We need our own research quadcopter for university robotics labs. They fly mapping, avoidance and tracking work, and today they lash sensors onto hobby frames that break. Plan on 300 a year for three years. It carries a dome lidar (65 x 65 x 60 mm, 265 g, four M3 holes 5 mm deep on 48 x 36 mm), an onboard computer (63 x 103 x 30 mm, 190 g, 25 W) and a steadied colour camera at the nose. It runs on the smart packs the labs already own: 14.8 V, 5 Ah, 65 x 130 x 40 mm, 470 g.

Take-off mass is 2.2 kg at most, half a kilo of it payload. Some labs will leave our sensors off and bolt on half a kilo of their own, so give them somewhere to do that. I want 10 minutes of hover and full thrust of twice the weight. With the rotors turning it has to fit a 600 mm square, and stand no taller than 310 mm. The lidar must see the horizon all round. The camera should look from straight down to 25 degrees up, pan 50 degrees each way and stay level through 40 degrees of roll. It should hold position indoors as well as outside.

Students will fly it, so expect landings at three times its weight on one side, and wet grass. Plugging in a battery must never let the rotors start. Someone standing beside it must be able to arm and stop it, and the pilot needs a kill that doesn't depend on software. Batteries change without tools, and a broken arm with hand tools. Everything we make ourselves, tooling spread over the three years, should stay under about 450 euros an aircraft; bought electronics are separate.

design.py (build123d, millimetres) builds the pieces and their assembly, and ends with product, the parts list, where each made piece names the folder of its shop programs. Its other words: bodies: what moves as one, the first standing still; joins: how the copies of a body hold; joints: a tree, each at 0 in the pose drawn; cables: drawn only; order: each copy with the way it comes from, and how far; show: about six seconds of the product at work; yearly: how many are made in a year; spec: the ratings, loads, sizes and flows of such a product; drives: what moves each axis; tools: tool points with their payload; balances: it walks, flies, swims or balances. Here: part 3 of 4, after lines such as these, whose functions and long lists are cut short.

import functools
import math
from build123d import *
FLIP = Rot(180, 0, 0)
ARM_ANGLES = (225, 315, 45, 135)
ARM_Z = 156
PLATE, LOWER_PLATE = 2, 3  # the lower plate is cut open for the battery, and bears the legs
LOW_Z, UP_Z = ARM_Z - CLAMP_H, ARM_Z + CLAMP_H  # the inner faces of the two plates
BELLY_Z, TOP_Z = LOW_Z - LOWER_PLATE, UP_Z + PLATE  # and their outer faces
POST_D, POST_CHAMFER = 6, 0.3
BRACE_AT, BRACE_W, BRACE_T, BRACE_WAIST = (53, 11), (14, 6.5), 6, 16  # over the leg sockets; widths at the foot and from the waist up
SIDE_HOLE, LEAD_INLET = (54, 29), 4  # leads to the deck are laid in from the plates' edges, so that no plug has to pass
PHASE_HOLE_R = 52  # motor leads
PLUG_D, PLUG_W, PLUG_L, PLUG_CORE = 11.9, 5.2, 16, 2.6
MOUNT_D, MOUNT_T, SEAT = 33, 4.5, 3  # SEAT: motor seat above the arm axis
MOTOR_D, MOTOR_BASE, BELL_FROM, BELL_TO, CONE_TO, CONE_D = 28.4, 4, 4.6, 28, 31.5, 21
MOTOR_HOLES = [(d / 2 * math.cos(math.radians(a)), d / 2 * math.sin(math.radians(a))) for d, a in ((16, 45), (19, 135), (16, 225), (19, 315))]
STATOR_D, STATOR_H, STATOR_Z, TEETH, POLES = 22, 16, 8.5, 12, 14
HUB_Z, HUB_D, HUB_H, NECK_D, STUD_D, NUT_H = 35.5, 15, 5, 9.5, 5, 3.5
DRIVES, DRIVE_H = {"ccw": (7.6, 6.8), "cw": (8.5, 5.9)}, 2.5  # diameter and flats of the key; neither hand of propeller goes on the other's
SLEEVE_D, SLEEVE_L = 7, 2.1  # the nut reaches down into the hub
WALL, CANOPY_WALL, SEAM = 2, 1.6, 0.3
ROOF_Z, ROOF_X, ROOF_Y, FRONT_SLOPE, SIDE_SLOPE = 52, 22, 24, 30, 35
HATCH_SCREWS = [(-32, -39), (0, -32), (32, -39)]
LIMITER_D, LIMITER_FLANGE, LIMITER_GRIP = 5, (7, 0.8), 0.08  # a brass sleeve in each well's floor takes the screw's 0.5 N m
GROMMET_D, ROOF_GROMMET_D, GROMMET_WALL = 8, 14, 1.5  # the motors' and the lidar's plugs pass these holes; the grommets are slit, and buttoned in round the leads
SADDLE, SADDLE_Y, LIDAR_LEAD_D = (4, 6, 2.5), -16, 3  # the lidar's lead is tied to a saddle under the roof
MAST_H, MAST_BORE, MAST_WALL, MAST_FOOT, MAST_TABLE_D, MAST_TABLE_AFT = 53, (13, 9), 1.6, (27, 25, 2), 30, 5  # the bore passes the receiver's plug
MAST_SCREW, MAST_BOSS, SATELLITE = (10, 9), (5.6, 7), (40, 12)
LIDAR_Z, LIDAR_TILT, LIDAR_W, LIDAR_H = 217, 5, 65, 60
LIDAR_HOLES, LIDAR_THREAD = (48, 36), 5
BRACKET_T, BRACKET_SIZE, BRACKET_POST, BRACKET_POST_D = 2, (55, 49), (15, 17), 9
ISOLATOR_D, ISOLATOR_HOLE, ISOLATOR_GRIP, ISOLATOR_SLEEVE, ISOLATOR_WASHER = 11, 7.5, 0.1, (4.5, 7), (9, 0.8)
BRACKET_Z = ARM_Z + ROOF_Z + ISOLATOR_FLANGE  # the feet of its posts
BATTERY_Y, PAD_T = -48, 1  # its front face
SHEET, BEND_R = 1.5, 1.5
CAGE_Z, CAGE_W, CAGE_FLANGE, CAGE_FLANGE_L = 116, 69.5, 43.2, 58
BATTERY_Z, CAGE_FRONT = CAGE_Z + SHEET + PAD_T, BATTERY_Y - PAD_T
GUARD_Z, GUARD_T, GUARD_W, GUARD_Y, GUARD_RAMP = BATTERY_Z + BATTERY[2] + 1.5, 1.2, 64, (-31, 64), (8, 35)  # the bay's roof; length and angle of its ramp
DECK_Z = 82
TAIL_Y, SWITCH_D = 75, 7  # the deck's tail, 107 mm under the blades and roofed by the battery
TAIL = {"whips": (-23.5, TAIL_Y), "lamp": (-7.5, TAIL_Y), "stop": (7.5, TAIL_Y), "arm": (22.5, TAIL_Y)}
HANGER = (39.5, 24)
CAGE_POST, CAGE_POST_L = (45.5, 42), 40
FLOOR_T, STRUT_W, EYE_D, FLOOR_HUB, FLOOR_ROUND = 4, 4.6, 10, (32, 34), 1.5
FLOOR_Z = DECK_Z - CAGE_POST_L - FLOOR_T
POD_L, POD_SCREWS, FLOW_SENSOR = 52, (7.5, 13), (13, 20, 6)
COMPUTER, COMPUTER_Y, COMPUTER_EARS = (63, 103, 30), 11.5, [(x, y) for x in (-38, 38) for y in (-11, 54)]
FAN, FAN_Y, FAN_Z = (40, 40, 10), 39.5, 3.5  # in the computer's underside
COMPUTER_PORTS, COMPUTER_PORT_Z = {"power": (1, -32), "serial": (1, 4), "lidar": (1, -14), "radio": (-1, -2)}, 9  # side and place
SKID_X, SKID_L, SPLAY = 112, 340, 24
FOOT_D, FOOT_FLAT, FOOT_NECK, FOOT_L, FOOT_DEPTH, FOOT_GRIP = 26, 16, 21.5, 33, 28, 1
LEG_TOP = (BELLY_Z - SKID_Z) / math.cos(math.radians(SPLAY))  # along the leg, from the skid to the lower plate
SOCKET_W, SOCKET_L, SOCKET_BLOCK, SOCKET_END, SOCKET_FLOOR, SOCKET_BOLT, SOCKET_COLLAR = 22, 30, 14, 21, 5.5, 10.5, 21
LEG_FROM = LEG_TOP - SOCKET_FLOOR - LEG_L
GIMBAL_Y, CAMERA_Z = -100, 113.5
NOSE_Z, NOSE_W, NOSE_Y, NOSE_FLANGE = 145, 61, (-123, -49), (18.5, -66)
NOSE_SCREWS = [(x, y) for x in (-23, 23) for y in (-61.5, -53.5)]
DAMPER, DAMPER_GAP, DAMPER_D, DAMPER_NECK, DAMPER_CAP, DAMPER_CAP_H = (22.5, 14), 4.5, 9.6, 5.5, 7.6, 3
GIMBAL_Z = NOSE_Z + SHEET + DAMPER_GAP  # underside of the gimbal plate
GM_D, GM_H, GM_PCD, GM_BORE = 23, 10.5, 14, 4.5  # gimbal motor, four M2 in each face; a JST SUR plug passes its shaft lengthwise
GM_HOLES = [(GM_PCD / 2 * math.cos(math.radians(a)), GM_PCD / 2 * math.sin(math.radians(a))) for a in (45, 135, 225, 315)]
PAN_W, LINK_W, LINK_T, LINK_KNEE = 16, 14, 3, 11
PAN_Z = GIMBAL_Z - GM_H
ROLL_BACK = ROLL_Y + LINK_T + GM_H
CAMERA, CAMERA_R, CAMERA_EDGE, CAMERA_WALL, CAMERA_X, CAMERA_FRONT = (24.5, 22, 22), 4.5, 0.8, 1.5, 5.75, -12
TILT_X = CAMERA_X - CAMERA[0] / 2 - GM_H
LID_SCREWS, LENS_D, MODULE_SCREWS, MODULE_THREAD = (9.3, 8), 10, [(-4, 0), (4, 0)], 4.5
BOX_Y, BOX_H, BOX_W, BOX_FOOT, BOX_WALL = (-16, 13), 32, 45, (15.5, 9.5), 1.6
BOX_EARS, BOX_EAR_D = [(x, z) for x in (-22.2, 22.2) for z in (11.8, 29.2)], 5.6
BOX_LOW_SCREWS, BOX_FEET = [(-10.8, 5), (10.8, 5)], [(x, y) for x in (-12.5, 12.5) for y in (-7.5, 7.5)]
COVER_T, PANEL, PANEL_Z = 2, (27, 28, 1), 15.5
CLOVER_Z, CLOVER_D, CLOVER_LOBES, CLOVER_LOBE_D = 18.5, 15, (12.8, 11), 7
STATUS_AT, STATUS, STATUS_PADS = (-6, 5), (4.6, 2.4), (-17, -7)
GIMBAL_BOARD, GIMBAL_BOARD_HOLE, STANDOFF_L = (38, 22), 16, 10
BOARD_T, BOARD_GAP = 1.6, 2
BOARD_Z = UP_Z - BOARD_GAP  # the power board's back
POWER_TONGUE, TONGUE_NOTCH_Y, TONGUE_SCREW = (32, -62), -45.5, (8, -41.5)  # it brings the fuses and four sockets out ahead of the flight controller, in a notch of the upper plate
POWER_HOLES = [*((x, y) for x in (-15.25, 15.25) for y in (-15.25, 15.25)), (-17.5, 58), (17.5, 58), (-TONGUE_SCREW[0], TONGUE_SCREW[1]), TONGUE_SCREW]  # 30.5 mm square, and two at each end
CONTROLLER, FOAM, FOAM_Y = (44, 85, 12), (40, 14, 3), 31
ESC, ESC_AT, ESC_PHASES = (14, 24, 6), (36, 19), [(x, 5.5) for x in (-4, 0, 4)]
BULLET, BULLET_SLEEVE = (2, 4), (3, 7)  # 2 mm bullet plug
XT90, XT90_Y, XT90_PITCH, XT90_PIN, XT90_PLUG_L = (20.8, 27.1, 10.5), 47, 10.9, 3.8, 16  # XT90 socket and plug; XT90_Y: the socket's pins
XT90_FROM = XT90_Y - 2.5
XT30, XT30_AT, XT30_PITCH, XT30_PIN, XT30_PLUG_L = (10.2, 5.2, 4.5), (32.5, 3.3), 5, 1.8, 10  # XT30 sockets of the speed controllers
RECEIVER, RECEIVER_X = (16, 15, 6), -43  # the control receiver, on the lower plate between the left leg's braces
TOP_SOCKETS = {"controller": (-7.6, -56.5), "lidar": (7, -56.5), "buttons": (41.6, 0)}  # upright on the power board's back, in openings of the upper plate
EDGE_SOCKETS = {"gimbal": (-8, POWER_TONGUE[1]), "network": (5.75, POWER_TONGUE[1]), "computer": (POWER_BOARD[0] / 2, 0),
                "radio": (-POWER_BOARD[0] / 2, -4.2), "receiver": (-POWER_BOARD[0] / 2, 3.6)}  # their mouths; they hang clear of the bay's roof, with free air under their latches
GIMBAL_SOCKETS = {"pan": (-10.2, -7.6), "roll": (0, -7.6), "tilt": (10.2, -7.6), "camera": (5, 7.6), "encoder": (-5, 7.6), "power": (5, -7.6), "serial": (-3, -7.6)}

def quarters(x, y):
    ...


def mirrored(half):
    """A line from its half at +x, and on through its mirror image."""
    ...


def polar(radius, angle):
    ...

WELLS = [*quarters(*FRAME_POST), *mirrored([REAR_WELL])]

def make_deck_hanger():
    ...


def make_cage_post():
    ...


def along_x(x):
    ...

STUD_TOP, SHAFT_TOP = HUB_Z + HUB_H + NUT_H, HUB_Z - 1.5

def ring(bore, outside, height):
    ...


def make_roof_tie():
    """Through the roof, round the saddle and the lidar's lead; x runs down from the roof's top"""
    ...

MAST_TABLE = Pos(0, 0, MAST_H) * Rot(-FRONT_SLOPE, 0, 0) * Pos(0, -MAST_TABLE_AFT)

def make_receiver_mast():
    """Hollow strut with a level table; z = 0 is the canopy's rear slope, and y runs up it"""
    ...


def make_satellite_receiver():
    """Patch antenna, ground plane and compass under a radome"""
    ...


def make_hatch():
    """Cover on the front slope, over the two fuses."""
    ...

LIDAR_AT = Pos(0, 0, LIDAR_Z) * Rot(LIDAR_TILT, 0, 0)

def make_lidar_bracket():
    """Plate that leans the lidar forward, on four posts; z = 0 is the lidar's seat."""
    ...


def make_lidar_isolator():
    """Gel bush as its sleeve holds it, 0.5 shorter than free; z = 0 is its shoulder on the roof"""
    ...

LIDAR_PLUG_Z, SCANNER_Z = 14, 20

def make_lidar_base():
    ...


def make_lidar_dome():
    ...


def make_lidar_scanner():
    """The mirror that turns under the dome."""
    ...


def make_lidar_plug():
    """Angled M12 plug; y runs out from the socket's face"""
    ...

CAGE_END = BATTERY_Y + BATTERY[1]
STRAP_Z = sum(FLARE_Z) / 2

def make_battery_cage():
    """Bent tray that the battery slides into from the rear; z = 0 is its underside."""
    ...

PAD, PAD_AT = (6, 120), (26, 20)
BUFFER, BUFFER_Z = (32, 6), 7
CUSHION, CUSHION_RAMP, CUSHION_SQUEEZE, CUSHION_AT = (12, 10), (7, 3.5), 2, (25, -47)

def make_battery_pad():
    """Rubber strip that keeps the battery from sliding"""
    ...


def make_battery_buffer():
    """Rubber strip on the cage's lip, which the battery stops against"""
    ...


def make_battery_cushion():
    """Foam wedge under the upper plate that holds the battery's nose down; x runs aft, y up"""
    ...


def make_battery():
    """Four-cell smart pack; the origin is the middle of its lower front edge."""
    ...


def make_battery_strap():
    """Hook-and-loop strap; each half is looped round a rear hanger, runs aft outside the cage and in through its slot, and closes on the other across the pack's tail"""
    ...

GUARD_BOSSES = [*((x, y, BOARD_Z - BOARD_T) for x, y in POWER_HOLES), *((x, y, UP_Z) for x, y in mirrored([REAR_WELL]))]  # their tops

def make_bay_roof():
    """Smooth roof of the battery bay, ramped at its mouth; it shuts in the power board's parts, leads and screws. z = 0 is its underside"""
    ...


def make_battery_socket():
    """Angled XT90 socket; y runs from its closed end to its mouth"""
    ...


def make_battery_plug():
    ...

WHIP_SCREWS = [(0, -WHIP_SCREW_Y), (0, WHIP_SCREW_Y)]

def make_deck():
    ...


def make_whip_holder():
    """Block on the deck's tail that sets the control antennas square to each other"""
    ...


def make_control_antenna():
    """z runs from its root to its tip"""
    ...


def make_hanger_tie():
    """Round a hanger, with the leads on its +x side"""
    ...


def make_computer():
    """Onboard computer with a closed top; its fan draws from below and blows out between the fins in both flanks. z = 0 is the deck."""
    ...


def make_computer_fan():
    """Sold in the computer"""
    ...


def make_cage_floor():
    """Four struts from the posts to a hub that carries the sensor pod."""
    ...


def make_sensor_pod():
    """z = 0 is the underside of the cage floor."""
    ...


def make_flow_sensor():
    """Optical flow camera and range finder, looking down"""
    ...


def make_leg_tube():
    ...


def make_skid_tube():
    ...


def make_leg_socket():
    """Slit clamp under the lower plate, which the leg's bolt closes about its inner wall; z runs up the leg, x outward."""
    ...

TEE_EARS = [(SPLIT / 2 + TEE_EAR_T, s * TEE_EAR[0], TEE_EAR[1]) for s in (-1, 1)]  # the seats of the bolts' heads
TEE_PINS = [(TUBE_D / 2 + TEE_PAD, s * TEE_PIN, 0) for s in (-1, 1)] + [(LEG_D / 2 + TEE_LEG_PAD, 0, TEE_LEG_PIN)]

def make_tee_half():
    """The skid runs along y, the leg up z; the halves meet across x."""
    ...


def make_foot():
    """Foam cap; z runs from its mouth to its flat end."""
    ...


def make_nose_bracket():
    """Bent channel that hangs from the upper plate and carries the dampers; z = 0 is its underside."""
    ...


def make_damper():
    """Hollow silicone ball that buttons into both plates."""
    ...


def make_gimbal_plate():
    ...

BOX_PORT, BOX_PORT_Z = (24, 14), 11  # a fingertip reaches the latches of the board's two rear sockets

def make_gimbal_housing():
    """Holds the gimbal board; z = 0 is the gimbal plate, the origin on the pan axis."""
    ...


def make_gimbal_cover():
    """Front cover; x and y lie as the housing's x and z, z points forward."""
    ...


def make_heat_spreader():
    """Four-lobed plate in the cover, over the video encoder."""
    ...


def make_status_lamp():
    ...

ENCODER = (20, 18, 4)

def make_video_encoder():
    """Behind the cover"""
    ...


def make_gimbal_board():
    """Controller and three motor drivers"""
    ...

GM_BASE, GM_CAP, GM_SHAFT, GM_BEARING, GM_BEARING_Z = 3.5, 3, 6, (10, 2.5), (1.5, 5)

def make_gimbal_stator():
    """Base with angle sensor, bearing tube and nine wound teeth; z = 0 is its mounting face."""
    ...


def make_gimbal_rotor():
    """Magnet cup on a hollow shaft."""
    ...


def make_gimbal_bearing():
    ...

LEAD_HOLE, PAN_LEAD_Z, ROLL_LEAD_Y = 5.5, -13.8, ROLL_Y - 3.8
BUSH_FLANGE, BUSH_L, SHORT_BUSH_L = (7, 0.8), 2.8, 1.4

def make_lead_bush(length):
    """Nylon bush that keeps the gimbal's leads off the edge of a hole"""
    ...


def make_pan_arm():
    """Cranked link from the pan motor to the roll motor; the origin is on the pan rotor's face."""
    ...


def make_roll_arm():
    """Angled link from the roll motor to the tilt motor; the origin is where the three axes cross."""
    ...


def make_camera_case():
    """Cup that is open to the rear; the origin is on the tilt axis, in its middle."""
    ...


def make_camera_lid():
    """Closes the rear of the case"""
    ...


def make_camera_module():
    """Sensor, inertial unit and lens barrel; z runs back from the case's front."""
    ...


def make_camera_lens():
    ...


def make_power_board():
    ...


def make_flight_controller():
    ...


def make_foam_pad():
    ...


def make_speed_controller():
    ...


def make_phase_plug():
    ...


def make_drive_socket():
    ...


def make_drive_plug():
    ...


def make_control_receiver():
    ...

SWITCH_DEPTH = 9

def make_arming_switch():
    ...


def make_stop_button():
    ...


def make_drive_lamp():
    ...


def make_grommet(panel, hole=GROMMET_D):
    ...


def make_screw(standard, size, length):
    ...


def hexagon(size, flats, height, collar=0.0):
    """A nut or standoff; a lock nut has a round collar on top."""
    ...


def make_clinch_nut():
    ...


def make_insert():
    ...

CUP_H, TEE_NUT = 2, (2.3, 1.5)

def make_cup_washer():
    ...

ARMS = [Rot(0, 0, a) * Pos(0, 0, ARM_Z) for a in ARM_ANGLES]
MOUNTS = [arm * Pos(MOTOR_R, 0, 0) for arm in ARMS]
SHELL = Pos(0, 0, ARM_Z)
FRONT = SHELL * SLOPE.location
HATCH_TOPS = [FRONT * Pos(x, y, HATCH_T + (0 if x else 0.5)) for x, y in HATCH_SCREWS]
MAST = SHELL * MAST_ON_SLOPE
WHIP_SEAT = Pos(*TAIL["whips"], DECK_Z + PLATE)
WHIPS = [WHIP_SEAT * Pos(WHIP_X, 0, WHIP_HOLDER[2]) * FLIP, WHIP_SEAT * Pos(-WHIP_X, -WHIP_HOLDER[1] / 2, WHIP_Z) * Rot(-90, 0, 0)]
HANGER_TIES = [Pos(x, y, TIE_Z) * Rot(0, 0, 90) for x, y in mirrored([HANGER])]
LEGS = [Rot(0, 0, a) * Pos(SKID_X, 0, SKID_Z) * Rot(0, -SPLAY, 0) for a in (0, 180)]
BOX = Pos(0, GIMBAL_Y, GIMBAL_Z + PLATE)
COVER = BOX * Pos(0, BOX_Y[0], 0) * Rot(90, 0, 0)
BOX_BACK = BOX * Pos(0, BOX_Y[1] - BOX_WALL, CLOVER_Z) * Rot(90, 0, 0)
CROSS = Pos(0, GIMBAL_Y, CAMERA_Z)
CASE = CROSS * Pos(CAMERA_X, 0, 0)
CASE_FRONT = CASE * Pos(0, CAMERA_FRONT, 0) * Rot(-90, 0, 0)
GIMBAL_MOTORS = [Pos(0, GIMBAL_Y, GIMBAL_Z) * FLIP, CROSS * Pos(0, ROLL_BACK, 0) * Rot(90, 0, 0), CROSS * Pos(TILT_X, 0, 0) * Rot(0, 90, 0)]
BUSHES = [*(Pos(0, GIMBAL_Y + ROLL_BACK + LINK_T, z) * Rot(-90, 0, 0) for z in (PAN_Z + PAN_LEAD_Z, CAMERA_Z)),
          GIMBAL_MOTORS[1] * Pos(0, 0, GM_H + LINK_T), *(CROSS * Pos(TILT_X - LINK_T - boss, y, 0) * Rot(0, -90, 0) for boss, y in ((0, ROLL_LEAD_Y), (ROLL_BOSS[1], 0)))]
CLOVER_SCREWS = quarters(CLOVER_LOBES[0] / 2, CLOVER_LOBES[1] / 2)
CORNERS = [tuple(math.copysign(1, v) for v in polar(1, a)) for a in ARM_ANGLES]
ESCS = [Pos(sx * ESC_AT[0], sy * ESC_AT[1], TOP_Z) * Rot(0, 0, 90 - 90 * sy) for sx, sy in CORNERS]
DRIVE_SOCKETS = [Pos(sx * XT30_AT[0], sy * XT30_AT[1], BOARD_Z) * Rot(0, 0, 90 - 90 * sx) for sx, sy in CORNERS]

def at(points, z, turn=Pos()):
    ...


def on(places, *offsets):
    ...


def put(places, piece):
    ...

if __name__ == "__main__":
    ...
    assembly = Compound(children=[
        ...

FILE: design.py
        *put(at(WELLS, TOP_Z + WALL + LIMITER_FLANGE[1]), make_screw("ISO4762", 3, 10)),  # Canopy screw
        FRONT * make_hatch(),  # Hatch-1
        *put(HATCH_TOPS, make_cup_washer()),  # Cup washer
        *put(on(HATCH_TOPS, Pos(0, 0, CUP_H)), make_screw("ISO10642", 3, 8)),  # Hatch screw
        *put(on([FRONT], *at(HATCH_SCREWS, 0)), make_insert()),  # Hatch insert
        MAST * make_receiver_mast(),  # Receiver mast-1
        *put(on([MAST], *at(quarters(*MAST_SCREW), -CANOPY_WALL, FLIP)), make_screw("TAPPING", 2.2, 6.5)),  # Mast screw
        MAST * MAST_TABLE * make_satellite_receiver(),  # Satellite receiver-1
        Pos(RECEIVER_X, 0, LOW_Z) * make_control_receiver(),  # Control receiver-1
        WHIP_SEAT * make_whip_holder(),  # Whip holder-1
        *put(on([WHIP_SEAT], *at(WHIP_SCREWS, -PLATE, FLIP)), make_screw("TAPPING", 2.2, 6.5)),  # Whip screw
        *put(WHIPS, make_control_antenna()),  # Control antenna
        Pos(*TAIL["arm"], DECK_Z + PLATE) * make_arming_switch(),  # Arming switch-1
        Pos(*TAIL["stop"], DECK_Z + PLATE) * make_stop_button(),  # Stop button-1
        Pos(*TAIL["lamp"], DECK_Z + PLATE) * make_drive_lamp(),  # Drive lamp-1
        *put(at([TAIL[name] for name in ("arm", "stop", "lamp")], DECK_Z, FLIP), hexagon(SWITCH_D, 9, 2)),  # Switch nut
        *put(HANGER_TIES, make_hanger_tie()),  # Hanger tie
        SHELL * Pos(0, SADDLE_Y, ROOF_Z) * Rot(90, 0, 0) * Rot(0, 0, -90) * make_roof_tie(),  # Roof tie-1
        *put(at([polar(PHASE_HOLE_R, a) for a in ARM_ANGLES], TOP_Z), make_grommet(PLATE)),  # Grommet
        SHELL * Pos(0, 0, ROOF_Z) * make_grommet(CANOPY_WALL, ROOF_GROMMET_D),  # Roof grommet-1
        *put(at(quarters(*SIDE_HOLE), LOW_Z), make_grommet(LOWER_PLATE)),  # Side grommet
        LIDAR_AT * make_lidar_bracket(),  # Lidar bracket-1
        *put(at(quarters(*BRACKET_POST), ARM_Z + ROOF_Z) + at(quarters(*BRACKET_POST), ARM_Z + ROOF_Z - CANOPY_WALL, FLIP), make_lidar_isolator()),  # Lidar isolator
        *put(at(quarters(*BRACKET_POST), BRACKET_Z, FLIP), ring(3.2, *ISOLATOR_SLEEVE)),  # Isolator sleeve
        *put(at(quarters(*BRACKET_POST), BRACKET_Z - ISOLATOR_SLEEVE[1], FLIP), ring(3.2, *ISOLATOR_WASHER)),  # Bracket washer
        *put(at(quarters(*BRACKET_POST), BRACKET_Z - ISOLATOR_SLEEVE[1] - ISOLATOR_WASHER[1], FLIP), make_screw("ISO7380", 3, 12)),  # Bracket screw
        LIDAR_AT * make_lidar_base(),  # Lidar base-1
        LIDAR_AT * make_lidar_dome(),  # Lidar dome-1
        LIDAR_AT * make_lidar_scanner(),  # Lidar scanner-1
        LIDAR_AT * Pos(0, LIDAR_W / 2 + 8, LIDAR_PLUG_Z) * make_lidar_plug(),  # Lidar plug-1
        *put(on([LIDAR_AT], *at(quarters(LIDAR_HOLES[0] / 2, LIDAR_HOLES[1] / 2), -BRACKET_T, FLIP)), make_screw("ISO7380", 3, 6)),  # Lidar screw
        Pos(0, 0, BOARD_Z) * Rot(0, 180, 0) * make_power_board(),  # Power board-1
        *put(at(POWER_HOLES, BOARD_Z), ring(3.2, 6, BOARD_GAP)),  # Board spacer
        *put(at(POWER_HOLES, TOP_Z), make_screw("ISO7380", 3, 10)),  # Board screw
        Pos(0, 0, GUARD_Z) * make_bay_roof(),  # Bay roof-1
        *put([Pos(top) for top in GUARD_BOSSES], make_insert()),  # Roof insert
        Pos(0, XT90_FROM, BOARD_Z) * make_battery_socket(),  # Battery socket-1
        Pos(0, XT90_FROM + XT90[1], BOARD_Z) * make_battery_plug(),  # Battery plug-1
        *put(DRIVE_SOCKETS, make_drive_socket()),  # Drive socket
        *put(on(DRIVE_SOCKETS, Pos(0, 0, XT30[2])), make_drive_plug()),  # Drive plug
        *put(at([(0, -FOAM_Y), (0, FOAM_Y)], TOP_Z), make_foam_pad()),  # Foam pad
        Pos(0, 0, TOP_Z + FOAM[2]) * make_flight_controller(),  # Flight controller-1
        *put(ESCS, make_speed_controller()),  # Speed controller
        *put(on(ESCS, *at(ESC_PHASES, ESC[2])), make_phase_plug()),  # Phase plug
        Pos(0, 0, CAGE_Z) * make_battery_cage(),  # Battery cage-1
        *put(at(mirrored([PAD_AT]), CAGE_Z + SHEET), make_battery_pad()),  # Battery pad
        Pos(0, BATTERY_Y, CAGE_Z + BUFFER_Z) * Rot(90, 0, 0) * make_battery_buffer(),  # Battery buffer-1
        *put([along_x(x - CUSHION[1] / 2).location * Pos(y, UP_Z) for x, y in mirrored([CUSHION_AT])], make_battery_cushion()),  # Battery cushion
        Pos(0, BATTERY_Y, BATTERY_Z) * make_battery(),  # Battery-1
        Pos(0, 0, CAGE_Z + STRAP_Z) * make_battery_strap(),  # Battery strap-1
        *put(at(quarters(*HANGER), DECK_Z + PLATE), make_deck_hanger()),  # Deck hanger
        *put(at(quarters(*HANGER), LOW_Z), make_screw("ISO7380", 3, 10)),  # Hanger screw
        Pos(0, 0, DECK_Z) * make_deck(),  # Deck-1
        *put(at(quarters(*HANGER), DECK_Z, FLIP), make_screw("ISO7380", 3, 8)),  # Deck screw
        Pos(0, 0, DECK_Z + PLATE) * make_computer(),  # Computer-1
        Pos(0, FAN_Y, DECK_Z + PLATE + FAN_Z) * make_computer_fan(),  # Computer fan-1
        *put(at(COMPUTER_EARS, DECK_Z, FLIP), make_screw("ISO7380", 3, 6)),  # Computer screw
        *put(at(quarters(*CAGE_POST), FLOOR_Z + FLOOR_T), make_cage_post()),  # Cage post
        *put(at(quarters(*CAGE_POST), DECK_Z + PLATE), ring(3.2, 6, 3)),  # Post collar
        *put(at(quarters(*CAGE_POST), DECK_Z + PLATE + 3), make_screw("ISO4762", 3, 12)),  # Post screw
        Pos(0, 0, FLOOR_Z) * make_cage_floor(),  # Cage floor-1
        *put(at(quarters(*CAGE_POST), FLOOR_Z, FLIP), make_screw("ISO4762", 3, 10)),  # Floor screw
        Pos(0, 0, FLOOR_Z) * make_sensor_pod(),  # Sensor pod-1
        Pos(0, 0, FLOOR_Z - FLOW_SENSOR[2] - 0.2) * make_flow_sensor(),  # Flow sensor-1
        *put(at(quarters(*POD_SCREWS), FLOOR_Z + FLOOR_T), make_screw("TAPPING", 2.2, 9.5)),  # Pod screw
        *put(on(LEGS, Pos(0, 0, LEG_TOP)), make_leg_socket()),  # Leg socket
        *put(at(quarters(*BRACE_AT), TOP_Z), make_screw("ISO4762", 3, 40)),  # Socket screw
        *put(on(LEGS, Pos(0, 0, LEG_FROM)), make_leg_tube()),  # Leg tube
        *put([leg * Pos(0, s * SOCKET_L / 2, LEG_TOP - SOCKET_BOLT) * Rot(-s * 90, 0, 0) for leg, s in zip(LEGS, (-1, 1))], make_screw("ISO4762", 3, 35)),  # Leg bolt
        *put([leg * Pos(0, s * SOCKET_L / 2, LEG_TOP - SOCKET_BOLT) * Rot(-s * 90, 0, 0) for leg, s in zip(LEGS, (1, -1))], hexagon(3, 5.5, 2.4, 1.6)),  # Leg nut
        *put(on(LEGS, Pos(), Rot(0, 0, 180)), make_tee_half()),  # Tee half
        *put(on(LEGS, *[along_x(x).location * Pos(y, z) for x, y, z in TEE_EARS]), make_screw("ISO7380", 2.5, 12)),  # Tee bolt
        *put(on(LEGS, *[along_x(x).location * Pos(y, z) for x, y, z in TEE_PINS[:2]]), make_screw("ISO7380", 2.5, 22)),  # Skid bolt
        *put(on(LEGS, *[along_x(x).location * Pos(y, z) for x, y, z in TEE_PINS[2:]]), make_screw("ISO7380", 2.5, 25)),  # Leg pin bolt
        *put(on(LEGS, *[along_x(-x).location * Pos(y, z) * FLIP for x, y, z in TEE_EARS + TEE_PINS]), hexagon(2.5, 5, *TEE_NUT)),  # Tee nut
        *put(on(LEGS, Plane((0, -SKID_L / 2, 0), (0, 0, 1), (0, 1, 0)).location), make_skid_tube()),  # Skid tube
        *put(on(LEGS, *[Rot(s * 90, 0, 0) * Pos(0, 0, SKID_L / 2 - FOOT_DEPTH) for s in (1, -1)]), make_foot()),  # Foot
        Pos(0, 0, NOSE_Z) * make_nose_bracket(),  # Nose bracket-1
        *put(at(NOSE_SCREWS, UP_Z - SHEET, FLIP), make_clinch_nut()),  # Clinch nut
        *put(at(NOSE_SCREWS, TOP_Z), make_screw("ISO7380", 3, 6)),  # Nose screw
        *put(on([Pos(0, GIMBAL_Y, NOSE_Z + SHEET)], *at(quarters(*DAMPER), 0)), make_damper()),  # Damper
        Pos(0, GIMBAL_Y, GIMBAL_Z) * make_gimbal_plate(),  # Gimbal plate-1
        BOX * make_gimbal_housing(),  # Gimbal housing-1
        *put(on([BOX], *at(BOX_FEET, -PLATE, FLIP)), make_screw("TAPPING", 2.2, 6.5)),  # Gimbal housing screw
        COVER * make_gimbal_cover(),  # Gimbal cover-1
        *put(on([COVER], *at(BOX_EARS, COVER_T)), make_screw("TAPPING", 2.2, 6.5)),  # Cover screw
        *put(on([COVER], *at(BOX_LOW_SCREWS, COVER_T + PANEL[2])), ring(2.2, 5, 0.3)),  # Panel washer
        *put(on([COVER], *at(BOX_LOW_SCREWS, COVER_T + PANEL[2] + 0.3)), make_screw("TAPPING", 2.2, 9.5)),  # Panel screw
        COVER * Pos(0, CLOVER_Z, COVER_T) * make_heat_spreader(),  # Heat spreader-1
        *put(on([COVER * Pos(0, CLOVER_Z)], *at(CLOVER_SCREWS, COVER_T + PANEL[2])), make_screw("ISO4762", 2, 6)),  # Spreader screw
        COVER * Pos(*STATUS_AT) * make_status_lamp(),  # Status lamp-1
        COVER * Pos(0, CLOVER_Z) * make_video_encoder(),  # Video encoder-1
        *put(on([BOX_BACK], *at(mirrored([(GIMBAL_BOARD_HOLE, 0)]), 0)), hexagon(2, 4, STANDOFF_L)),  # Standoff
        *put(on([BOX_BACK], *at(mirrored([(GIMBAL_BOARD_HOLE, 0)]), -BOX_WALL, FLIP)), make_screw("ISO4762", 2, 5)),  # Standoff screw
        BOX_BACK * Pos(0, 0, STANDOFF_L) * make_gimbal_board(),  # Gimbal board-1
        *put(on([BOX_BACK], *at(mirrored([(GIMBAL_BOARD_HOLE, 0)]), STANDOFF_L + BOARD_T)), make_screw("ISO4762", 2, 5)),  # Gimbal board screw
        *put(GIMBAL_MOTORS, make_gimbal_stator()),  # Gimbal stator
        *put([motor * Rot(0, 0, a) for motor, a in zip(GIMBAL_MOTORS, (0, 0, 45))], make_gimbal_rotor()),  # Gimbal rotor
        *put(on(GIMBAL_MOTORS, *[Pos(0, 0, z) for z in GM_BEARING_Z]), make_gimbal_bearing()),  # Gimbal bearing
        *put(on(GIMBAL_MOTORS[:1], *at(GM_HOLES, -PLATE, FLIP)), make_screw("ISO4762", 2, 5)),  # Pan motor screw
        Pos(0, GIMBAL_Y, PAN_Z) * make_pan_arm(),  # Pan arm-1
        *put(on(GIMBAL_MOTORS[:1], *at(GM_HOLES, GM_H + LINK_T)), make_screw("ISO10642", 2, 6)),  # Pan arm screw
        *put(on(GIMBAL_MOTORS[1:2], *at(GM_HOLES, GM_H + LINK_T)), make_screw("ISO4762", 2, 6)),  # Rotor screw
        *put(on(GIMBAL_MOTORS[1:], *at(GM_HOLES, -LINK_T, FLIP)), make_screw("ISO4762", 2, 6)),  # Stator screw
        CROSS * make_roll_arm(),  # Roll arm-1
        CASE * make_camera_case(),  # Camera case-1
        *put(on(GIMBAL_MOTORS[2:], *[Pos(0, s * GM_PCD / 2, GM_H + CAMERA_WALL) for s in (-1, 1)]), make_screw("ISO4762", 2, 4)),  # Case screw
        *put(BUSHES, make_lead_bush(BUSH_L)),  # Lead bush
        *put([BOX, GIMBAL_MOTORS[2] * Pos(0, 0, GM_H + CAMERA_WALL)], make_lead_bush(SHORT_BUSH_L)),  # Short lead bush
        CASE_FRONT * make_camera_module(),  # Camera module-1
        CASE_FRONT * make_camera_lens(),  # Camera lens-1
        CASE_FRONT * Pos(0, 0, CAMERA[1]) * make_camera_lid(),  # Camera lid-1
        *put(on([CASE_FRONT], *at(quarters(*LID_SCREWS) + MODULE_SCREWS, CAMERA[1] + SHEET)), make_screw("ISO4762", 1.6, 5)),  # Lid screw
    ])


# ---------------------------------------------------------------- wiring


def lead(d, finish, *way):
    """A cable along corners that are rounded to its bending radius; a body's name among them holds for the corners after it."""
    body, corners = "frame", []
    for item in way:
        if isinstance(item, str):
            body = item
        else:
            corners.append((body, Vector(item)))
    runs = [b[1] - a[1] for a, b in zip(corners, corners[1:])]
    through = [(*corners[0], runs[0])]
    for k, (body, corner) in enumerate(corners[1:-1]):
        before, after = runs[k], runs[k + 1]
        room = min(before.length * (0.97 if k == 0 else 0.49), after.length * (0.97 if k == len(runs) - 2 else 0.49))
        back = min(room, max(3.3 * d * math.tan(math.radians(before.get_angle(after)) / 2), room / 2 if before.get_angle(after) < 50 else 0))
        if before.get_angle(after) < 1:
            through.append((body, corner, after))
        else:
            through += [(body, corner - before.normalized() * back, before), (body, corner + after.normalized() * back, after)]
    through.append((*corners[-1], runs[-1]))
    return {"d": d, "finish": finish, "through": [[b, [round(v, 2) for v in p], [round(v, 3) for v in w.normalized()]] for b, p, w in through]}


def seen(place, *point):
    return (place * Pos(*point)).position


RED, BLACK = "red rubber", "black rubber"
PARTS_Z = BOARD_Z - BOARD_T - 2.2  # the mouths of the power board's sockets
PLUGS_Z = BOARD_Z + 7.3  # the tops of the plugs in its upright sockets
FC_X, FC_Y, FC_Z = CONTROLLER[0] / 2, CONTROLLER[1] / 2, TOP_Z + FOAM[2] + CONTROLLER[2] / 2
FC_TOP = FC_Z + CONTROLLER[2] / 2
PORT_Z = GIMBAL_Z + PLATE + BOX_PORT_Z
LIDAR_LEAD_Y = LIDAR_W / 2 + 18.5


def phase_leads(k):
    """From a motor's winding, beside the plugs in its arm, up to the sockets on its speed controller."""
    tops = sorted((seen(ESCS[k], x, y, ESC[2] + BULLET_SLEEVE[1]) for x, y in ESC_PHASES), key=lambda top: seen(ARMS[k].inverse(), *top).Y)
    leads, beside = [], PLUG_W / 2 + 1.1
    for top, (side, level) in zip(tops, ((-beside, 0), (beside, -0.95), (beside, 0.95))):
        turn = top.Z + 5.6
        leads.append(lead(1.8, BLACK, seen(MOUNTS[k], -9, 0.75 * side, SEAT + STATOR_Z - 3.2), seen(MOUNTS[k], -12.4 - level, side, level), seen(ARMS[k], PHASE_HOLE_R + level, side, level),
                          seen(ARMS[k], PHASE_HOLE_R + level, side / 4, UP_Z - ARM_Z - 2), seen(ARMS[k], PHASE_HOLE_R + level, side / 4, turn - ARM_Z), (top.X, top.Y, turn), top))
    return leads


def esc_leads(k):
    (sx, sy), z, leads = CORNERS[k], TOP_Z + ESC[2], []
    for s, finish in ((-1, RED), (1, BLACK)):
        top, x, y = seen(DRIVE_SOCKETS[k], s * XT30_PITCH / 2, 0, XT30[2] + XT30_PLUG_L), sx * (ESC_AT[0] + s * XT30_PITCH / 2 - 2), sy * (ESC_AT[1] - 2.2)
        leads.append(lead(2.2, finish, top, top + (0, 0, 6.8), (x, y, top.Z + 6.8), (x, y, z)))
    return [*leads, lead(1, "white rubber", (sx * (ESC_AT[0] - ESC[0] / 2), sy * ESC_AT[1], z - 1), (sx * FC_X, sy * ESC_AT[1], z - 1))]


def past_brace(sx, sy, inside, z, y):
    """Inward between a leg's braces, and along behind them and the frame post to a hole in the lower plate."""
    x = sx * (BRACE_AT[0] - BRACE_W[0] / 2 - inside)
    return [(x, y, z), (x, sy * (SIDE_HOLE[1] + (inside - 4) / 2), z)]


def port(name, out=0.0):
    """The mouth of a socket in the computer's flank."""
    side, y = COMPUTER_PORTS[name]
    return Vector(side * (COMPUTER[0] / 2 + out), y, DECK_Z + PLATE + COMPUTER_PORT_Z)


def lidar_lead():
    """Supply and Ethernet in one sheath: through the roof to the tie, and on in a bow that lets the canopy lift 30 mm, to reach its plug."""
    (x, y), tied = TOP_SOCKETS["lidar"], ARM_Z + ROOF_Z - CANOPY_WALL - SADDLE[2] - LIDAR_LEAD_D / 2
    return lead(LIDAR_LEAD_D, BLACK, seen(LIDAR_AT, 0, LIDAR_LEAD_Y, 0), (0, LIDAR_LEAD_Y + 0.5, 211.5), (0, 6, 213), (0, -5.5, tied), (0, SADDLE_Y - 11, tied), (21, -30, FC_TOP + 6), (24, -47, FC_TOP + 1), (x, y + 1, FC_Z + 3), (x, y, PLUGS_Z))

def satellite_lead():
    """Down the mast, and in a like bow to a socket in the flight controller's top."""
    return lead(1.6, BLACK, seen(MAST, 0, 0, MAST_H), seen(MAST, 0, 0, -9), (16, 49, FC_Z + 1), (19, 44, FC_TOP + 4), (18, 31.5, FC_TOP + 6), (8, 31.5, FC_TOP + 6), (8, 31.5, FC_Z + 2.5))


def side_hole(sx, sy, dx, dy, z):
    """Down from this height, through the lower plate beside a leg."""
    return [(sx * SIDE_HOLE[0] + dx, sy * SIDE_HOLE[1] + dy, level) for level in (z, BELLY_Z - 7)]


def edge_socket(name, out=0.0, aside=0.0):
    """The mouth of a socket under the power board's edge."""
    x, y = EDGE_SOCKETS[name]
    return Vector(x + aside, y - out, PARTS_Z) if y == POWER_TONGUE[1] else Vector(x + math.copysign(out, x), y + aside, PARTS_Z)


def under_tie(tie, angle, drop):
    """Down a rear hanger, inside its tie, and aft over the deck."""
    x, y = polar(POST_D / 2 + 0.55, angle)
    return [seen(tie, x, y, 9), seen(tie, x, y, -drop), seen(tie, 40, y + math.copysign(1, tie.position.X), -drop)]


def terminal(name, side, drop=0.0):
    """Where one of its two leads leaves a button or the lamp."""
    return Vector(TAIL[name][0], TAIL[name][1] + 1.2 * side, DECK_Z + PLATE - SWITCH_DEPTH - drop)


def tail_leads():
    """Four wires from the power board, and two links from the stop button: to the arming switch, which is fed through it, and to the lamp's return."""
    leads, (x, y) = [], TOP_SOCKETS["buttons"]
    for s, name, side, drop, finish, hole in ((-1.5, "arm", -1, 4, RED, (1.6, 0.5)), (-0.5, "stop", -1, 7, RED, (1, 1.4)), (0.5, "stop", 1, 7, BLACK, (0, 1.7)), (1.5, "lamp", -1, 10, RED, (-1, 1.3))):
        way = [(x, y + 1.25 * s, PLUGS_Z), (x, y + 1.25 * s, FC_Z), (55.8, y + 1.25 * s, FC_Z), (55.8, y + 1.25 * s, 149), *past_brace(1, 1, 4 - 1.2 * s, 149, y + 1.25 * s), *side_hole(1, 1, *hole, 149),
               *under_tie(HANGER_TIES[0], 17 * s, 8), (37.5 - 1.1 * s, 71, 85), (37.5 - 1.1 * s, terminal(name, side).Y, terminal(name, side, drop).Z), terminal(name, side, drop), terminal(name, side)]
        leads.append(lead(1, finish, *way))
    for name, side, finish in (("arm", -1, RED), ("lamp", 1, BLACK)):
        toward = Vector(math.copysign(1.2, TAIL[name][0] - TAIL["stop"][0]), 0, 0)
        leads.append(lead(1, finish, terminal("stop", side) + toward, terminal("stop", side, 3.2) + toward, terminal(name, 1, 3.2), terminal(name, 1)))
    return leads


def receiver_leads():
    """Supply and kill line to the power board, serial lead to the flight controller, and a coaxial lead to each antenna."""
    face, z, (down, aft) = RECEIVER_X - RECEIVER[0] / 2, LOW_Z + RECEIVER[2] / 2, WHIPS
    y = EDGE_SOCKETS["receiver"][1]
    leads = [lead(1.4, RED, (face, y, z), (face - 5, y, z), (face - 5, y, PARTS_Z), edge_socket("receiver")),
             lead(1.2, BLACK, (face, 1.2, z), (face - 5, 1.2, z), (face - 5, 1.2, FC_Z), (-46, 10, FC_Z), (-FC_X, 10, FC_Z))]
    for s, end in ((1, [(-28, 65, 97), seen(down, 0, 0, -6), down.position]), (-1, [seen(aft, -3, 0, -3.5), aft.position])):
        leads.append(lead(1.1, BLACK, (RECEIVER_X + 1 + s, RECEIVER[1] / 2, z), (RECEIVER_X + 1 + s, SIDE_HOLE[1] + s, z + 5), *side_hole(-1, 1, 0, s, z + 5), *under_tie(HANGER_TIES[1], -10 * s, 7.5 - s), *end))
    return leads


def gimbal_socket(name, out=0.0):
    """The mouth of a socket on the gimbal board; the supply and the serial lead plug in at its back."""
    face = -4.3 - out if name in ("power", "serial") else BOARD_T + 4.3 + out
    return seen(BOX_BACK, *GIMBAL_SOCKETS[name], STANDOFF_L + face)


def gimbal_leads():
    """Through the hollow shafts and along the slot in the pan arm, where they are potted; with a loop behind the roll motor and one beside the tilt motor."""
    y, z, loop = GIMBAL_Y, CAMERA_Z, ROLL_BACK + LINK_T + 5
    leads = [lead(1, BLACK, gimbal_socket("pan"), gimbal_socket("pan", 3.5), (-0.8, y - 9, GIMBAL_Z + 6), (-0.8, y + 0.5, GIMBAL_Z + 6), (-0.8, y + 0.5, GIMBAL_Z)),
             *[lead(0.7, finish, seen(COVER, STATUS_AT[0], STATUS_AT[1] + s, 0), seen(COVER, STATUS_AT[0], STATUS_AT[1] + s, -2.5), seen(COVER, STATUS_AT[0], STATUS_AT[1] + 5 + s, -5), seen(BOX_BACK, STATUS_PADS[0], STATUS_PADS[1] + s, STANDOFF_L + 7), seen(BOX_BACK, STATUS_PADS[0], STATUS_PADS[1] + s, STANDOFF_L + BOARD_T)) for s, finish in ((-1, RED), (1, BLACK))],
             lead(1, BLACK, gimbal_socket("encoder"), seen(COVER, *GIMBAL_SOCKETS["encoder"], -ENCODER[2]) + Vector(0, 0, CLOVER_Z))]
    for k, name in enumerate(("roll", "tilt", "camera")):
        a, b = polar(0.65, 90 + 120 * k)
        way = [gimbal_socket(name), gimbal_socket(name, 3.5), (a, y - 9, GIMBAL_Z + 6.5), (a, y + b, GIMBAL_Z + 6.5), (a, y + b, GIMBAL_Z - 2), "pan", (a, y + b, PAN_Z - 2), (2 * a, y + 17, PAN_Z - 2),
               (a, y + ROLL_BACK - 10, PAN_Z + PAN_LEAD_Z + b), (a, y + loop, PAN_Z + PAN_LEAD_Z + b), (a, y + loop, z + b), (a, y + ROLL_BACK, z + b)]
        if k:
            way += ["roll", (a, y + ROLL_LEAD_Y + a, z + b), (TILT_X - 11, y + ROLL_LEAD_Y + a, z + b), (TILT_X - 11, y + a, z + b), (TILT_X, y + a, z + b)]
        if k == 2:
            way += ["camera", (CAMERA_X - 7, y + a, z + b)]
        leads.append(lead(1, BLACK, *way))
    return leads


# Rails
#   Pack, 14.8 V (16.8 V charged), 23 A in hover, 72 A for seconds: battery with its own protection, 12 AWG leads, XT90 (90 A), shunt on the power board, then
#     the drive switch (three P-channel FETs), four XT30 (30 A) and four 30 A speed controllers (18 AWG; 5 A each in hover, limited to 17 A),
#     and from each three bullet plugs (25 A) and phase leads (20 AWG) inside its arm to the motor;
#     ahead of the drive switch, the computer (25 W with its fan, 2.1 A at most; 3 A fuse; Pico-Lock, two 3 A contacts a pole) and the lidar (6.5 W; 2 A fuse; two 1 A contacts a pole).
#     Both fuses sit in holders under the hatch. A polymer capacitor ahead of the drive switch damps the leads' ringing as the pack is plugged in.
#   9 V (set to 9.4), 3 A, step-down on the power board: a data radio (6 W) where one is fitted, and the gimbal board (three motor drivers, 0.5 A each; 3.3 V for its controller, the angle sensors and the camera).
#   5 V, 2 A, step-down on the power board: the arming latch, the control receiver, and the flight controller, which feeds the satellite receiver and the flow sensor
#     and reads the pack's volts and current and the drive rail's volts.
#   The other sockets are JST GH, each with its own number of ways.
# Stop
#   The drives are dead when the battery is plugged in. The arming switch sets a latch on the varnished power board, and the drive lamp, which hangs on the drive rail itself, lights.
#   The stop button, or the control receiver's kill output on a plug and transistor of its own, clears the latch with no processor between.
#   A stop takes 8 mA for a twentieth of a second, so damp can't give one; nor can a broken lead drop the aircraft.
#   The arming switch is fed through the stop button's terminal, and the receiver through the kill plug: with either plug out, or the stop wire broken, it can't be started.
# Signals
#   Flight controller: throttle leads to the speed controllers; serial leads to the computer, the gimbal board, both receivers and the flow sensor. Its heading comes from the compass on the mast, less the small field that goes with the measured current.
#   Computer: Ethernet from the lidar, by way of the power board's tongue, and USB from the video encoder, whose JST SH end is threaded through the frame.
#   Gimbal board: one lead to each motor and its analogue angle sensor (JST SUR, 6 ways), one to the camera's inertial sensor and video (8 ways), which it passes on to the video encoder.
CABLES = [
    *[cable for k in range(4) for cable in phase_leads(k)],
    *[cable for k in range(4) for cable in esc_leads(k)],
    *[lead(4.2, finish, (x, XT90_FROM + XT90[1] + XT90_PLUG_L, BOARD_Z + XT90[2] / 2), (x, 102, BOARD_Z + XT90[2] / 2), (x, 102, BOARD_Z - 23), (x, CAGE_END, BOARD_Z - 23)) for x, finish in ((XT90_PITCH / 2, RED), (-XT90_PITCH / 2, BLACK))],
    lead(1.8, BLACK, (*TOP_SOCKETS["controller"], PLUGS_Z), (*TOP_SOCKETS["controller"], FC_Z), (-3, -FC_Y, FC_Z)),
    lead(1.8, RED, edge_socket("gimbal"), edge_socket("gimbal", 10), (GIMBAL_SOCKETS["power"][0], -82, PORT_Z), gimbal_socket("power")),
    lead(1.4, BLACK, (-16, -FC_Y, FC_Z - 1), (-14, -64.3, FC_Z - 1), (-14, -64.3, PORT_Z), (-12, -72, PORT_Z), (GIMBAL_SOCKETS["serial"][0], -84, PORT_Z), gimbal_socket("serial")),
    lead(1.8, BLACK, (-10, GIMBAL_Y - 14, PORT_Z), (-10, GIMBAL_Y - 10, PORT_Z - 1), (-4, GIMBAL_Y - 9, PORT_Z - 2.5), (-4, GIMBAL_Y - 5, PORT_Z - 5.5), (-4, GIMBAL_Y + 4, PORT_Z - 5.5), (-5, GIMBAL_Y + 16, PORT_Z - 4), (-17.8, -70, PARTS_Z),
         (-17.8, -31.5, PARTS_Z), (-46, -31.5, PARTS_Z), *side_hole(-1, -1, 0.6, -1.2, PARTS_Z), (-42, -36, 124), (-38, -47, 106), (-11, -50, 97), (-11, -34, 97)),
    *[lead(1.1, finish, edge_socket("computer", 0, s), edge_socket("computer", 8, s), edge_socket("computer", 8, s) - (0, 0, 11.2), *past_brace(1, -1, 4 + s, 153, s), *side_hole(1, -1, 0.7 * abs(s) - 2, -0.75 * s, 153),
           (48, -32 - s, 126), (45, -32 - s, 108), port("power", 13) - (0, s, 0), port("power") - (0, s, 0)) for s, finish in ((-2.25, RED), (-0.75, RED), (0.75, BLACK), (2.25, BLACK))],
    lead(1.8, BLACK, edge_socket("network"), edge_socket("network", 9), edge_socket("network", 9, 12), (17.8, -31.5, PARTS_Z), (46, -31.5, PARTS_Z), *side_hole(1, -1, 1.4, 0, PARTS_Z), (48, -25, 118), port("lidar", 8), port("lidar")),
    lead(1.4, RED, (-FC_X, -10, FC_Z), (-45, -10, FC_Z), (-51, -0.5, FC_Z), (-51, -0.5, 157), *past_brace(-1, -1, 3, 157, -0.5), *side_hole(-1, -1, 0.5, 1.4, 157),
         (-47, -29, 118), (-47, -24, 93), (-47, -24, 62), (-20, 0, 60), (0, 0, 54), (0, 0, FLOOR_Z - 0.2)),
    lead(1.4, BLACK, (FC_X, 10, FC_Z), (46, 10, FC_Z), (51, 4.5, FC_Z), (51, 4.5, 157), *past_brace(1, 1, 3, 157, 4.5), *side_hole(1, 1, 0, -1.2, 157), (47, 22, 112), port("serial", 14), port("serial")),
    lidar_lead(), satellite_lead(), *receiver_leads(), *tail_leads(),
    *gimbal_leads(),
]

# ---------------------------------------------------------------- product


def copies(name, *numbers):
    return [f"{name}-{n}" for n in numbers]


def every(name, count):
    return copies(name, *range(1, count + 1))


def share(name, k, each):
    """The copies that belong to the kth arm, leg or motor."""
    return copies(name, *range(k * each + 1, (k + 1) * each + 1))


def step(names, way, travel, place=Pos()):
    return {"put": [names] if isinstance(names, str) else names, "from": [round(v, 5) for v in seen(place, *way) - place.position], "travel": travel}


def group(name, way, travel, *steps, place=Pos()):
    return [{"group": name, "steps": list(steps)}, step("@" + name, way, travel, place)]


def thread(d, pitch, start, end, male=False):
    return {"male": male, "d": d, "pitch": pitch, "from": list(start), "to": list(end)}


def made(name, material, finish, **more):
    return name, {"folder": name.lower().replace(" ", "_"), "material": material, "finish": finish, **more}


def bought(name, sold_as, finish, material, grams, **more):
    return name, {"bought": sold_as, "finish": finish, "material": material, "grams": grams, **more}


def standard(sold_as, finish, *names):
    return [(name, {"bought": sold_as, "finish": finish}) for name in names]


X, Y, Z, MINUS_X, MINUS_Y, MINUS_Z = (1, 0, 0), (0, 1, 0), (0, 0, 1), (-1, 0, 0), (0, -1, 0), (0, 0, -1)
CARBON = "phenolic laminate"
ALLOY, BENT = "aluminium 6061-T6", "aluminium 5052-H32"
WEAVE, ANODISED, PLASTIC, DARK, BRIGHT = "#2a2b2d plastic", "black anodised", "#1c1c1e plastic", "blackened steel", "stainless steel"
MOTOR = "brushless outrunner motor 2216, 920 KV, 16.8 V 17 A, in handed pairs"
COMPUTER_UNIT = "onboard computer with graphics module, finned case and 40 mm fan, 12 to 26 V 25 W"
GIMBAL_MOTOR = "brushless gimbal motor 1804, hollow shaft, 9 V 0.5 A, with analogue magnetic angle sensor and stop pin"
LIDAR = "360 degree dome lidar, 9 to 27 V 6.5 W, with scan motor"
CAMERA_UNIT = "colour camera module with M12 lens and inertial sensor, 3.3 V 1 W"
ROTOR_NAMES = ["front left rotor", "front right rotor", "rear right rotor", "rear left rotor"]
PROPELLERS = ["Propeller CCW-1", "Propeller CW-1", "Propeller CCW-2", "Propeller CW-2"]
HOUSINGS = ["Corner housing A-1", "Corner housing B-1", "Corner housing A-2", "Corner housing B-2"]
BELLS = ["Motor bell-1", "Motor bell CW-1", "Motor bell-2", "Motor bell CW-2"]
PROPELLER_NUTS = ["Propeller nut-1", "Propeller nut CW-1", "Propeller nut-2", "Propeller nut CW-2"]
MOTOR_FIXED, MOTOR_TURNING = ["Motor base", "Motor stator", "Motor winding"], ["Motor magnets", "Motor shaft", "Motor washer", "Motor circlip"]

PIECES = dict([
    made("Lower plate", CARBON, WEAVE), made("Upper plate", CARBON, WEAVE), made("Deck", CARBON, WEAVE), made("Cage floor", CARBON, WEAVE), made("Gimbal plate", CARBON, WEAVE),
    made("Arm tube", CARBON, WEAVE), made("Leg tube", CARBON, WEAVE), made("Skid tube", CARBON, WEAVE),
    made("Frame post", ALLOY, ANODISED), made("Deck hanger", ALLOY, ANODISED), made("Cage post", ALLOY, ANODISED),
    made("Motor mount", ALLOY, ANODISED), made("Leg socket", ALLOY, ANODISED), made("Leg brace", ALLOY, ANODISED), made("Lidar bracket", ALLOY, ANODISED),
    made("Pan arm", ALLOY, ANODISED), made("Roll arm", ALLOY, ANODISED), made("Camera case", ALLOY, ANODISED), made("Gimbal cover", ALLOY, ANODISED),
    made("Battery cage", BENT, "grey anodised"), made("Nose bracket", BENT, ANODISED), made("Camera lid", BENT, ANODISED), made("Heat spreader", BENT, "#efe7cb paint"),
    made("Tube plug", "PA6-GF30", PLASTIC), made("Arm clamp", "PA6-GF30", PLASTIC), made("Tee half", "PA6-GF30", PLASTIC),
    made("Canopy", "ASA", PLASTIC), made("Hatch", "ASA", WEAVE), made("Corner housing A", "ASA", PLASTIC), made("Corner housing B", "ASA", PLASTIC),
    made("Sensor pod", "ASA", PLASTIC), made("Gimbal housing", "ASA", PLASTIC), made("Bay roof", "ASA", PLASTIC),
    made("Receiver mast", "ASA", PLASTIC), made("Whip holder", "ASA", PLASTIC),
    made("Foot", "foam", "black foam"), made("Battery pad", "rubber EPDM", BLACK), made("Battery buffer", "rubber EPDM", BLACK), made("Battery cushion", "foam", "grey foam"), made("Foam pad", "foam", "grey foam"),
    made("Power board", "FR4", "green plastic"), made("Gimbal board", "FR4", "green plastic"),
    bought("Motor base", MOTOR, ANODISED, "aluminium", 6.6, threads=[thread(3, 0.5, (x, y, 0), (x, y, MOTOR_BASE)) for x, y in MOTOR_HOLES]),
    bought("Motor stator", MOTOR, "steel", "electrical steel", 17),
    bought("Motor winding", MOTOR, "copper", "copper", 10),
    bought("Motor bearing", MOTOR, "steel", "bearing steel", 1),
    *[bought(name, MOTOR, ANODISED, "aluminium and steel", 14.4, threads=[thread(STUD_D, 0.8, (0, 0, HUB_Z + DRIVE_H), (0, 0, STUD_TOP), True)]) for name in ("Motor bell", "Motor bell CW")],
    bought("Motor magnets", MOTOR, "nickel", "neodymium", 10),
    bought("Motor shaft", MOTOR, "steel", "steel", 3.4),
    bought("Motor washer", MOTOR, "brass", "brass", 0.05),
    bought("Motor circlip", MOTOR, DARK, "spring steel", 0.1),
    bought("Propeller CCW", "propeller 10 x 4.5 inch, anticlockwise", "#3a3a3c plastic", "PA6-GF30", 10),
    bought("Propeller CW", "propeller 10 x 4.5 inch, clockwise", "#3a3a3c plastic", "PA6-GF30", 10),
    *[bought(name, f"propeller nut M5 {hand} hand, with centring sleeve and locking patch", ANODISED, "aluminium", 1, threads=[thread(STUD_D, 0.8, (0, 0, -SLEEVE_L), (0, 0, NUT_H - 0.4))])
      for name, hand in (("Propeller nut", "right"), ("Propeller nut CW", "left"))],
    bought("Lidar base", LIDAR, "#c9c9cf paint", "aluminium", 228, threads=[thread(3, 0.5, (x, y, 0), (x, y, LIDAR_THREAD)) for x, y in quarters(LIDAR_HOLES[0] / 2, LIDAR_HOLES[1] / 2)] + [thread(12, 1, (0, LIDAR_W / 2 + 8, LIDAR_PLUG_Z), (0, LIDAR_W / 2 + 2, LIDAR_PLUG_Z), True)]),
    bought("Lidar dome", LIDAR, "#1d4a9c plastic", "acrylic", 6),
    bought("Lidar scanner", LIDAR, "chrome", "aluminium and glass", 30),
    bought("Lidar plug", "angled M12 plug, 12 poles, with coupling nut", PLASTIC, "PBT and brass", 12, threads=[thread(12, 1, (0, -6, 0), (0, 0, 0))]),
    bought("Battery", "smart lithium polymer battery 4S 14.8 V 5000 mAh, with protection and thermistor", "#77777b plastic", "lithium polymer cells in a PC case", 470),
    bought("Battery strap", "hook-and-loop battery strap 12 x 300", "black fabric", "fabric", 3, flexible=True),
    bought("Battery socket", "XT90PW board socket 90 A", "yellow plastic", "PA6 and brass", 8),
    bought("Battery plug", "XT90 plug 90 A", "yellow plastic", "PA6 and brass", 7),
    bought("Drive socket", "XT30UPB board socket 30 A", "yellow plastic", "PA6 and brass", 0.8),
    bought("Drive plug", "XT30U plug 30 A", "yellow plastic", "PA6 and brass", 0.8),
    bought("Phase plug", "bullet plug 2 mm, 25 A, in shrink sleeve", PLASTIC, "brass", 0.2),
    bought("Computer fan", COMPUTER_UNIT, PLASTIC, "PBT", 13),
    bought("Computer", COMPUTER_UNIT, "#55565a anodised", "aluminium", 177, threads=[thread(3, 0.5, (x, y, 0), (x, y, 5)) for x, y in COMPUTER_EARS]),
    bought("Flight controller", "flight controller with two inertial sensors and barometer, 5 V 2.5 W", "#303236 plastic", "PC", 35),
    bought("Speed controller", "brushless speed controller 30 A, 4S", PLASTIC, "FR4 in shrink sleeve", 7),
    bought("Satellite receiver", "satellite receiver with compass, 25 mm patch antenna on a ground plane, 40 x 12, 5 V 0.3 W", PLASTIC, "ceramic and FR4 in a PC case", 15),
    bought("Control receiver", "control receiver 2.4 GHz with two antenna sockets and a switched 5 V output, 5 V 0.3 W", PLASTIC, "FR4 in shrink sleeve", 2),
    bought("Control antenna", "whip antenna 2.4 GHz, 3 x 45, on a coaxial lead", PLASTIC, "copper in a PE tube", 0.4),
    bought("Flow sensor", "optical flow and range sensor, 5 V 0.5 W", PLASTIC, "FR4", 3),
    *[bought(name, sold_as, finish, "PC", 1, threads=[thread(SWITCH_D, 0.75, (0, 0, 0), (0, 0, -SWITCH_DEPTH), True)]) for name, sold_as, finish in (
        ("Arming switch", "momentary push switch M7, IP67, potted leads, 30 V 0.1 A", "#208040 plastic"),
        ("Stop button", "momentary push switch M7 with mushroom cap, IP67, potted leads, 30 V 0.1 A", "#b02020 plastic"),
        ("Drive lamp", "panel LED lamp M7, amber, IP67, potted leads, 2 V 20 mA", "#e09020 plastic"))],
    bought("Switch nut", "panel nut M7 x 0.75", "nickel", "brass", 0.5, threads=[thread(SWITCH_D, 0.75, (0, 0, 0), (0, 0, 2))]),
    bought("Grommet", "slit rubber grommet for an 8 mm hole, bore 5, flange 11, 2 mm panel", BLACK, "rubber", 0.4, flexible=True),
    bought("Side grommet", "slit rubber grommet for an 8 mm hole, bore 5, flange 11, 3 mm panel", BLACK, "rubber", 0.4, flexible=True),
    bought("Roof grommet", "slit rubber grommet for a 14 mm hole, bore 11, flange 17, 1.6 mm panel", BLACK, "rubber", 0.6, flexible=True),
    *[bought(name, "cable tie 2.5 x 100, nylon, 80 N", PLASTIC, "pa66", 0.3, flexible=True) for name in ("Roof tie", "Hanger tie")],
    bought("Lidar isolator", "silicone gel isolating bush for a 7.5 mm hole, flange 11, bore 4.5; a pair has 6 N/mm along and 3.5 across", BLACK, "silicone", 0.2, flexible=True),
    bought("Isolator sleeve", "round spacer M3 x 7, bore 3.2, outside 4.5, brass", "brass", "brass", 0.45),
    bought("Bracket washer", "large or penny washer ISO7093 M3, 9 x 0.8, zinc steel", "zinc steel", "steel", 0.35),
    bought("Well sleeve", "flanged and knurled compression limiter M3, shank 5 x 2, flange 7 x 0.8, brass", "brass", "brass", 0.38),
    bought("Lead bush", "nylon shoulder washer, bore 4.5, shank 5.4 x 2.8", PLASTIC, "PA6", 0.04),
    bought("Short lead bush", "nylon shoulder washer, bore 4.5, shank 5.4 x 1.4", PLASTIC, "PA6", 0.03),
    bought("Damper", "hollow gimbal damping ball 9.6 x 4.5, 30 Shore A, 2 N/mm", BLACK, "silicone", 0.3),
    bought("Cup washer", "countersunk cup washer M3", ANODISED, "aluminium", 0.3),
    bought("Board spacer", "round spacer M3 x 2, bore 3.2, outside 6, nylon", "white plastic", "pa6", 0.05),
    bought("Post collar", "round spacer M3 x 3, bore 3.2, outside 6, aluminium", ANODISED, "aluminium", 0.17),
    bought("Standoff", "hexagon standoff M2 x 10, female-female, 4 across flats, brass", "brass", "brass", 0.98, threads=[thread(2, 0.4, (0, 0, z), (0, 0, STANDOFF_L / 2)) for z in (0, STANDOFF_L)]),
    bought("Gimbal stator", GIMBAL_MOTOR, ANODISED, "aluminium, steel and copper", 7, threads=[thread(2, 0.4, (x, y, 0), (x, y, GM_BASE)) for x, y in GM_HOLES]),
    bought("Gimbal rotor", GIMBAL_MOTOR, ANODISED, "aluminium, steel and neodymium", 6, threads=[thread(2, 0.4, (x, y, GM_H), (x, y, GM_H - GM_CAP)) for x, y in GM_HOLES]),
    bought("Gimbal bearing", GIMBAL_MOTOR, "steel", "bearing steel", 0.3),
    bought("Camera module", CAMERA_UNIT, PLASTIC, "PC and FR4", 7, threads=[thread(1.6, 0.35, (x, y, CAMERA[1]), (x, y, CAMERA[1] - MODULE_THREAD)) for x, y in MODULE_SCREWS]),
    bought("Camera lens", CAMERA_UNIT, "#15302f plastic", "glass", 0.3),
    bought("Video encoder", "USB video encoder module, 5 V 1.5 W", "green plastic", "FR4", 3, threads=[thread(2, 0.4, (x, y, 0), (x, y, -ENCODER[2])) for x, y in CLOVER_SCREWS]),
    bought("Status lamp", "oval LED lamp 2.3 x 4.5 on leads, 2 V 5 mA", "#efe7cb plastic", "epoxy", 0.04),
    bought("Tee nut", "nylon-insert lock nut M2.5, 5 across flats, 3.8 high", DARK, "steel", 0.35, threads=[thread(2.5, 0.45, (0, 0, 0), (0, 0, TEE_NUT[0]))]),
    # Screws that go into tapped metal are bought with a nylon locking patch
    *standard("ISO4762 M3x40", DARK, "Clamp bolt", "Socket screw"),
    *standard("ISO7380 M3x12", DARK, "Bracket screw"),
    *standard("ISO7380 M3x10", DARK, "Hanger screw", "Board screw"),
    *standard("ISO7380 M3x8", DARK, "Frame screw", "Motor screw", "Deck screw"),
    *standard("ISO7380 M3x6", BRIGHT, "Lidar screw"),
    *standard("ISO7380 M3x6", DARK, "Computer screw", "Nose screw"),
    *standard("ISO4762 M3x35", DARK, "Leg bolt"),
    *standard("ISO4762 M3x22", DARK, "Mount bolt"),
    *standard("ISO4762 M3x12", BRIGHT, "Post screw"),
    *standard("ISO4762 M3x10", DARK, "Canopy screw", "Floor screw"),
    *standard("ISO7380 M2.5x25", DARK, "Leg pin bolt"),
    *standard("ISO7380 M2.5x22", DARK, "Skid bolt"),
    *standard("ISO7380 M2.5x12", DARK, "Tee bolt"),
    *standard("ISO4762 M2x6", DARK, "Spreader screw", "Rotor screw", "Stator screw"),
    *standard("ISO4762 M2x5", DARK, "Standoff screw", "Gimbal board screw", "Pan motor screw"),
    *standard("ISO4762 M2x4", DARK, "Case screw"),
    *standard("ISO4762 M1.6x5", DARK, "Lid screw"),
    *standard("ISO10642 M3x8", DARK, "Hatch screw"),
    *standard("ISO10642 M2x6", DARK, "Pan arm screw"),
    *standard("TAPPING 2.2x19", DARK, "Housing screw"),
    *standard("TAPPING 2.2x9.5", DARK, "Pod screw"),
    *standard("TAPPING 2.2x9.5", BRIGHT, "Panel screw"),
    *standard("TAPPING 2.2x6.5", BRIGHT, "Cover screw", "Gimbal housing screw", "Mast screw", "Whip screw"),
    *standard("ISO10511 M3", DARK, "Clamp nut", "Mount nut", "Leg nut"),
    *standard("INSERT M3x4", "brass", "Hatch insert", "Roof insert"),
    *standard("CLINCH M3", BRIGHT, "Clinch nut"),
    *standard("NYLON M2", "#efe7cb plastic", "Panel washer"),
])


def motor_parts(k, names):
    return [f"{name}-{k + 1}" for name in names]


def rotor_parts(k):
    return [BELLS[k], *motor_parts(k, MOTOR_TURNING)]


def gimbal_motor(k):
    return [f"Gimbal stator-{k + 1}", f"Gimbal rotor-{k + 1}", *share("Gimbal bearing", k, 2)]


def arm_tube_steps(k):
    inner, outer = share("Tube plug", k, 2)
    return group(f"arm {k + 1}", Z, 35, {"put": [f"Arm tube-{k + 1}"]}, step(inner, MINUS_X, 20, ARMS[k]), step(outer, X, 20, ARMS[k]))


def arm_end_steps(k):
    motor = motor_parts(k, MOTOR_FIXED) + rotor_parts(k) + share("Motor bearing", k, 2)
    return [step(HOUSINGS[k], X, 150, ARMS[k]), step(share("Housing screw", k, 2), X, 22, ARMS[k]),
            step(f"Motor mount-{k + 1}", X, 22, ARMS[k]), step(share("Mount bolt", k, 2), Z, 25), step(share("Mount nut", k, 2), MINUS_Z, 8),
            step(motor, Z, 10), step(share("Motor screw", k, 4), MINUS_Z, 10), step(share("Phase plug", k, 3), Z, 6)]


ARM_BUSHES = {"Pan arm-1": (1, 2), "Roll arm-1": (3, 4, 5)}


def bush_steps(arm):
    return [step(f"Lead bush-{n}", Z, 5, BUSHES[n - 1]) for n in ARM_BUSHES[arm]]
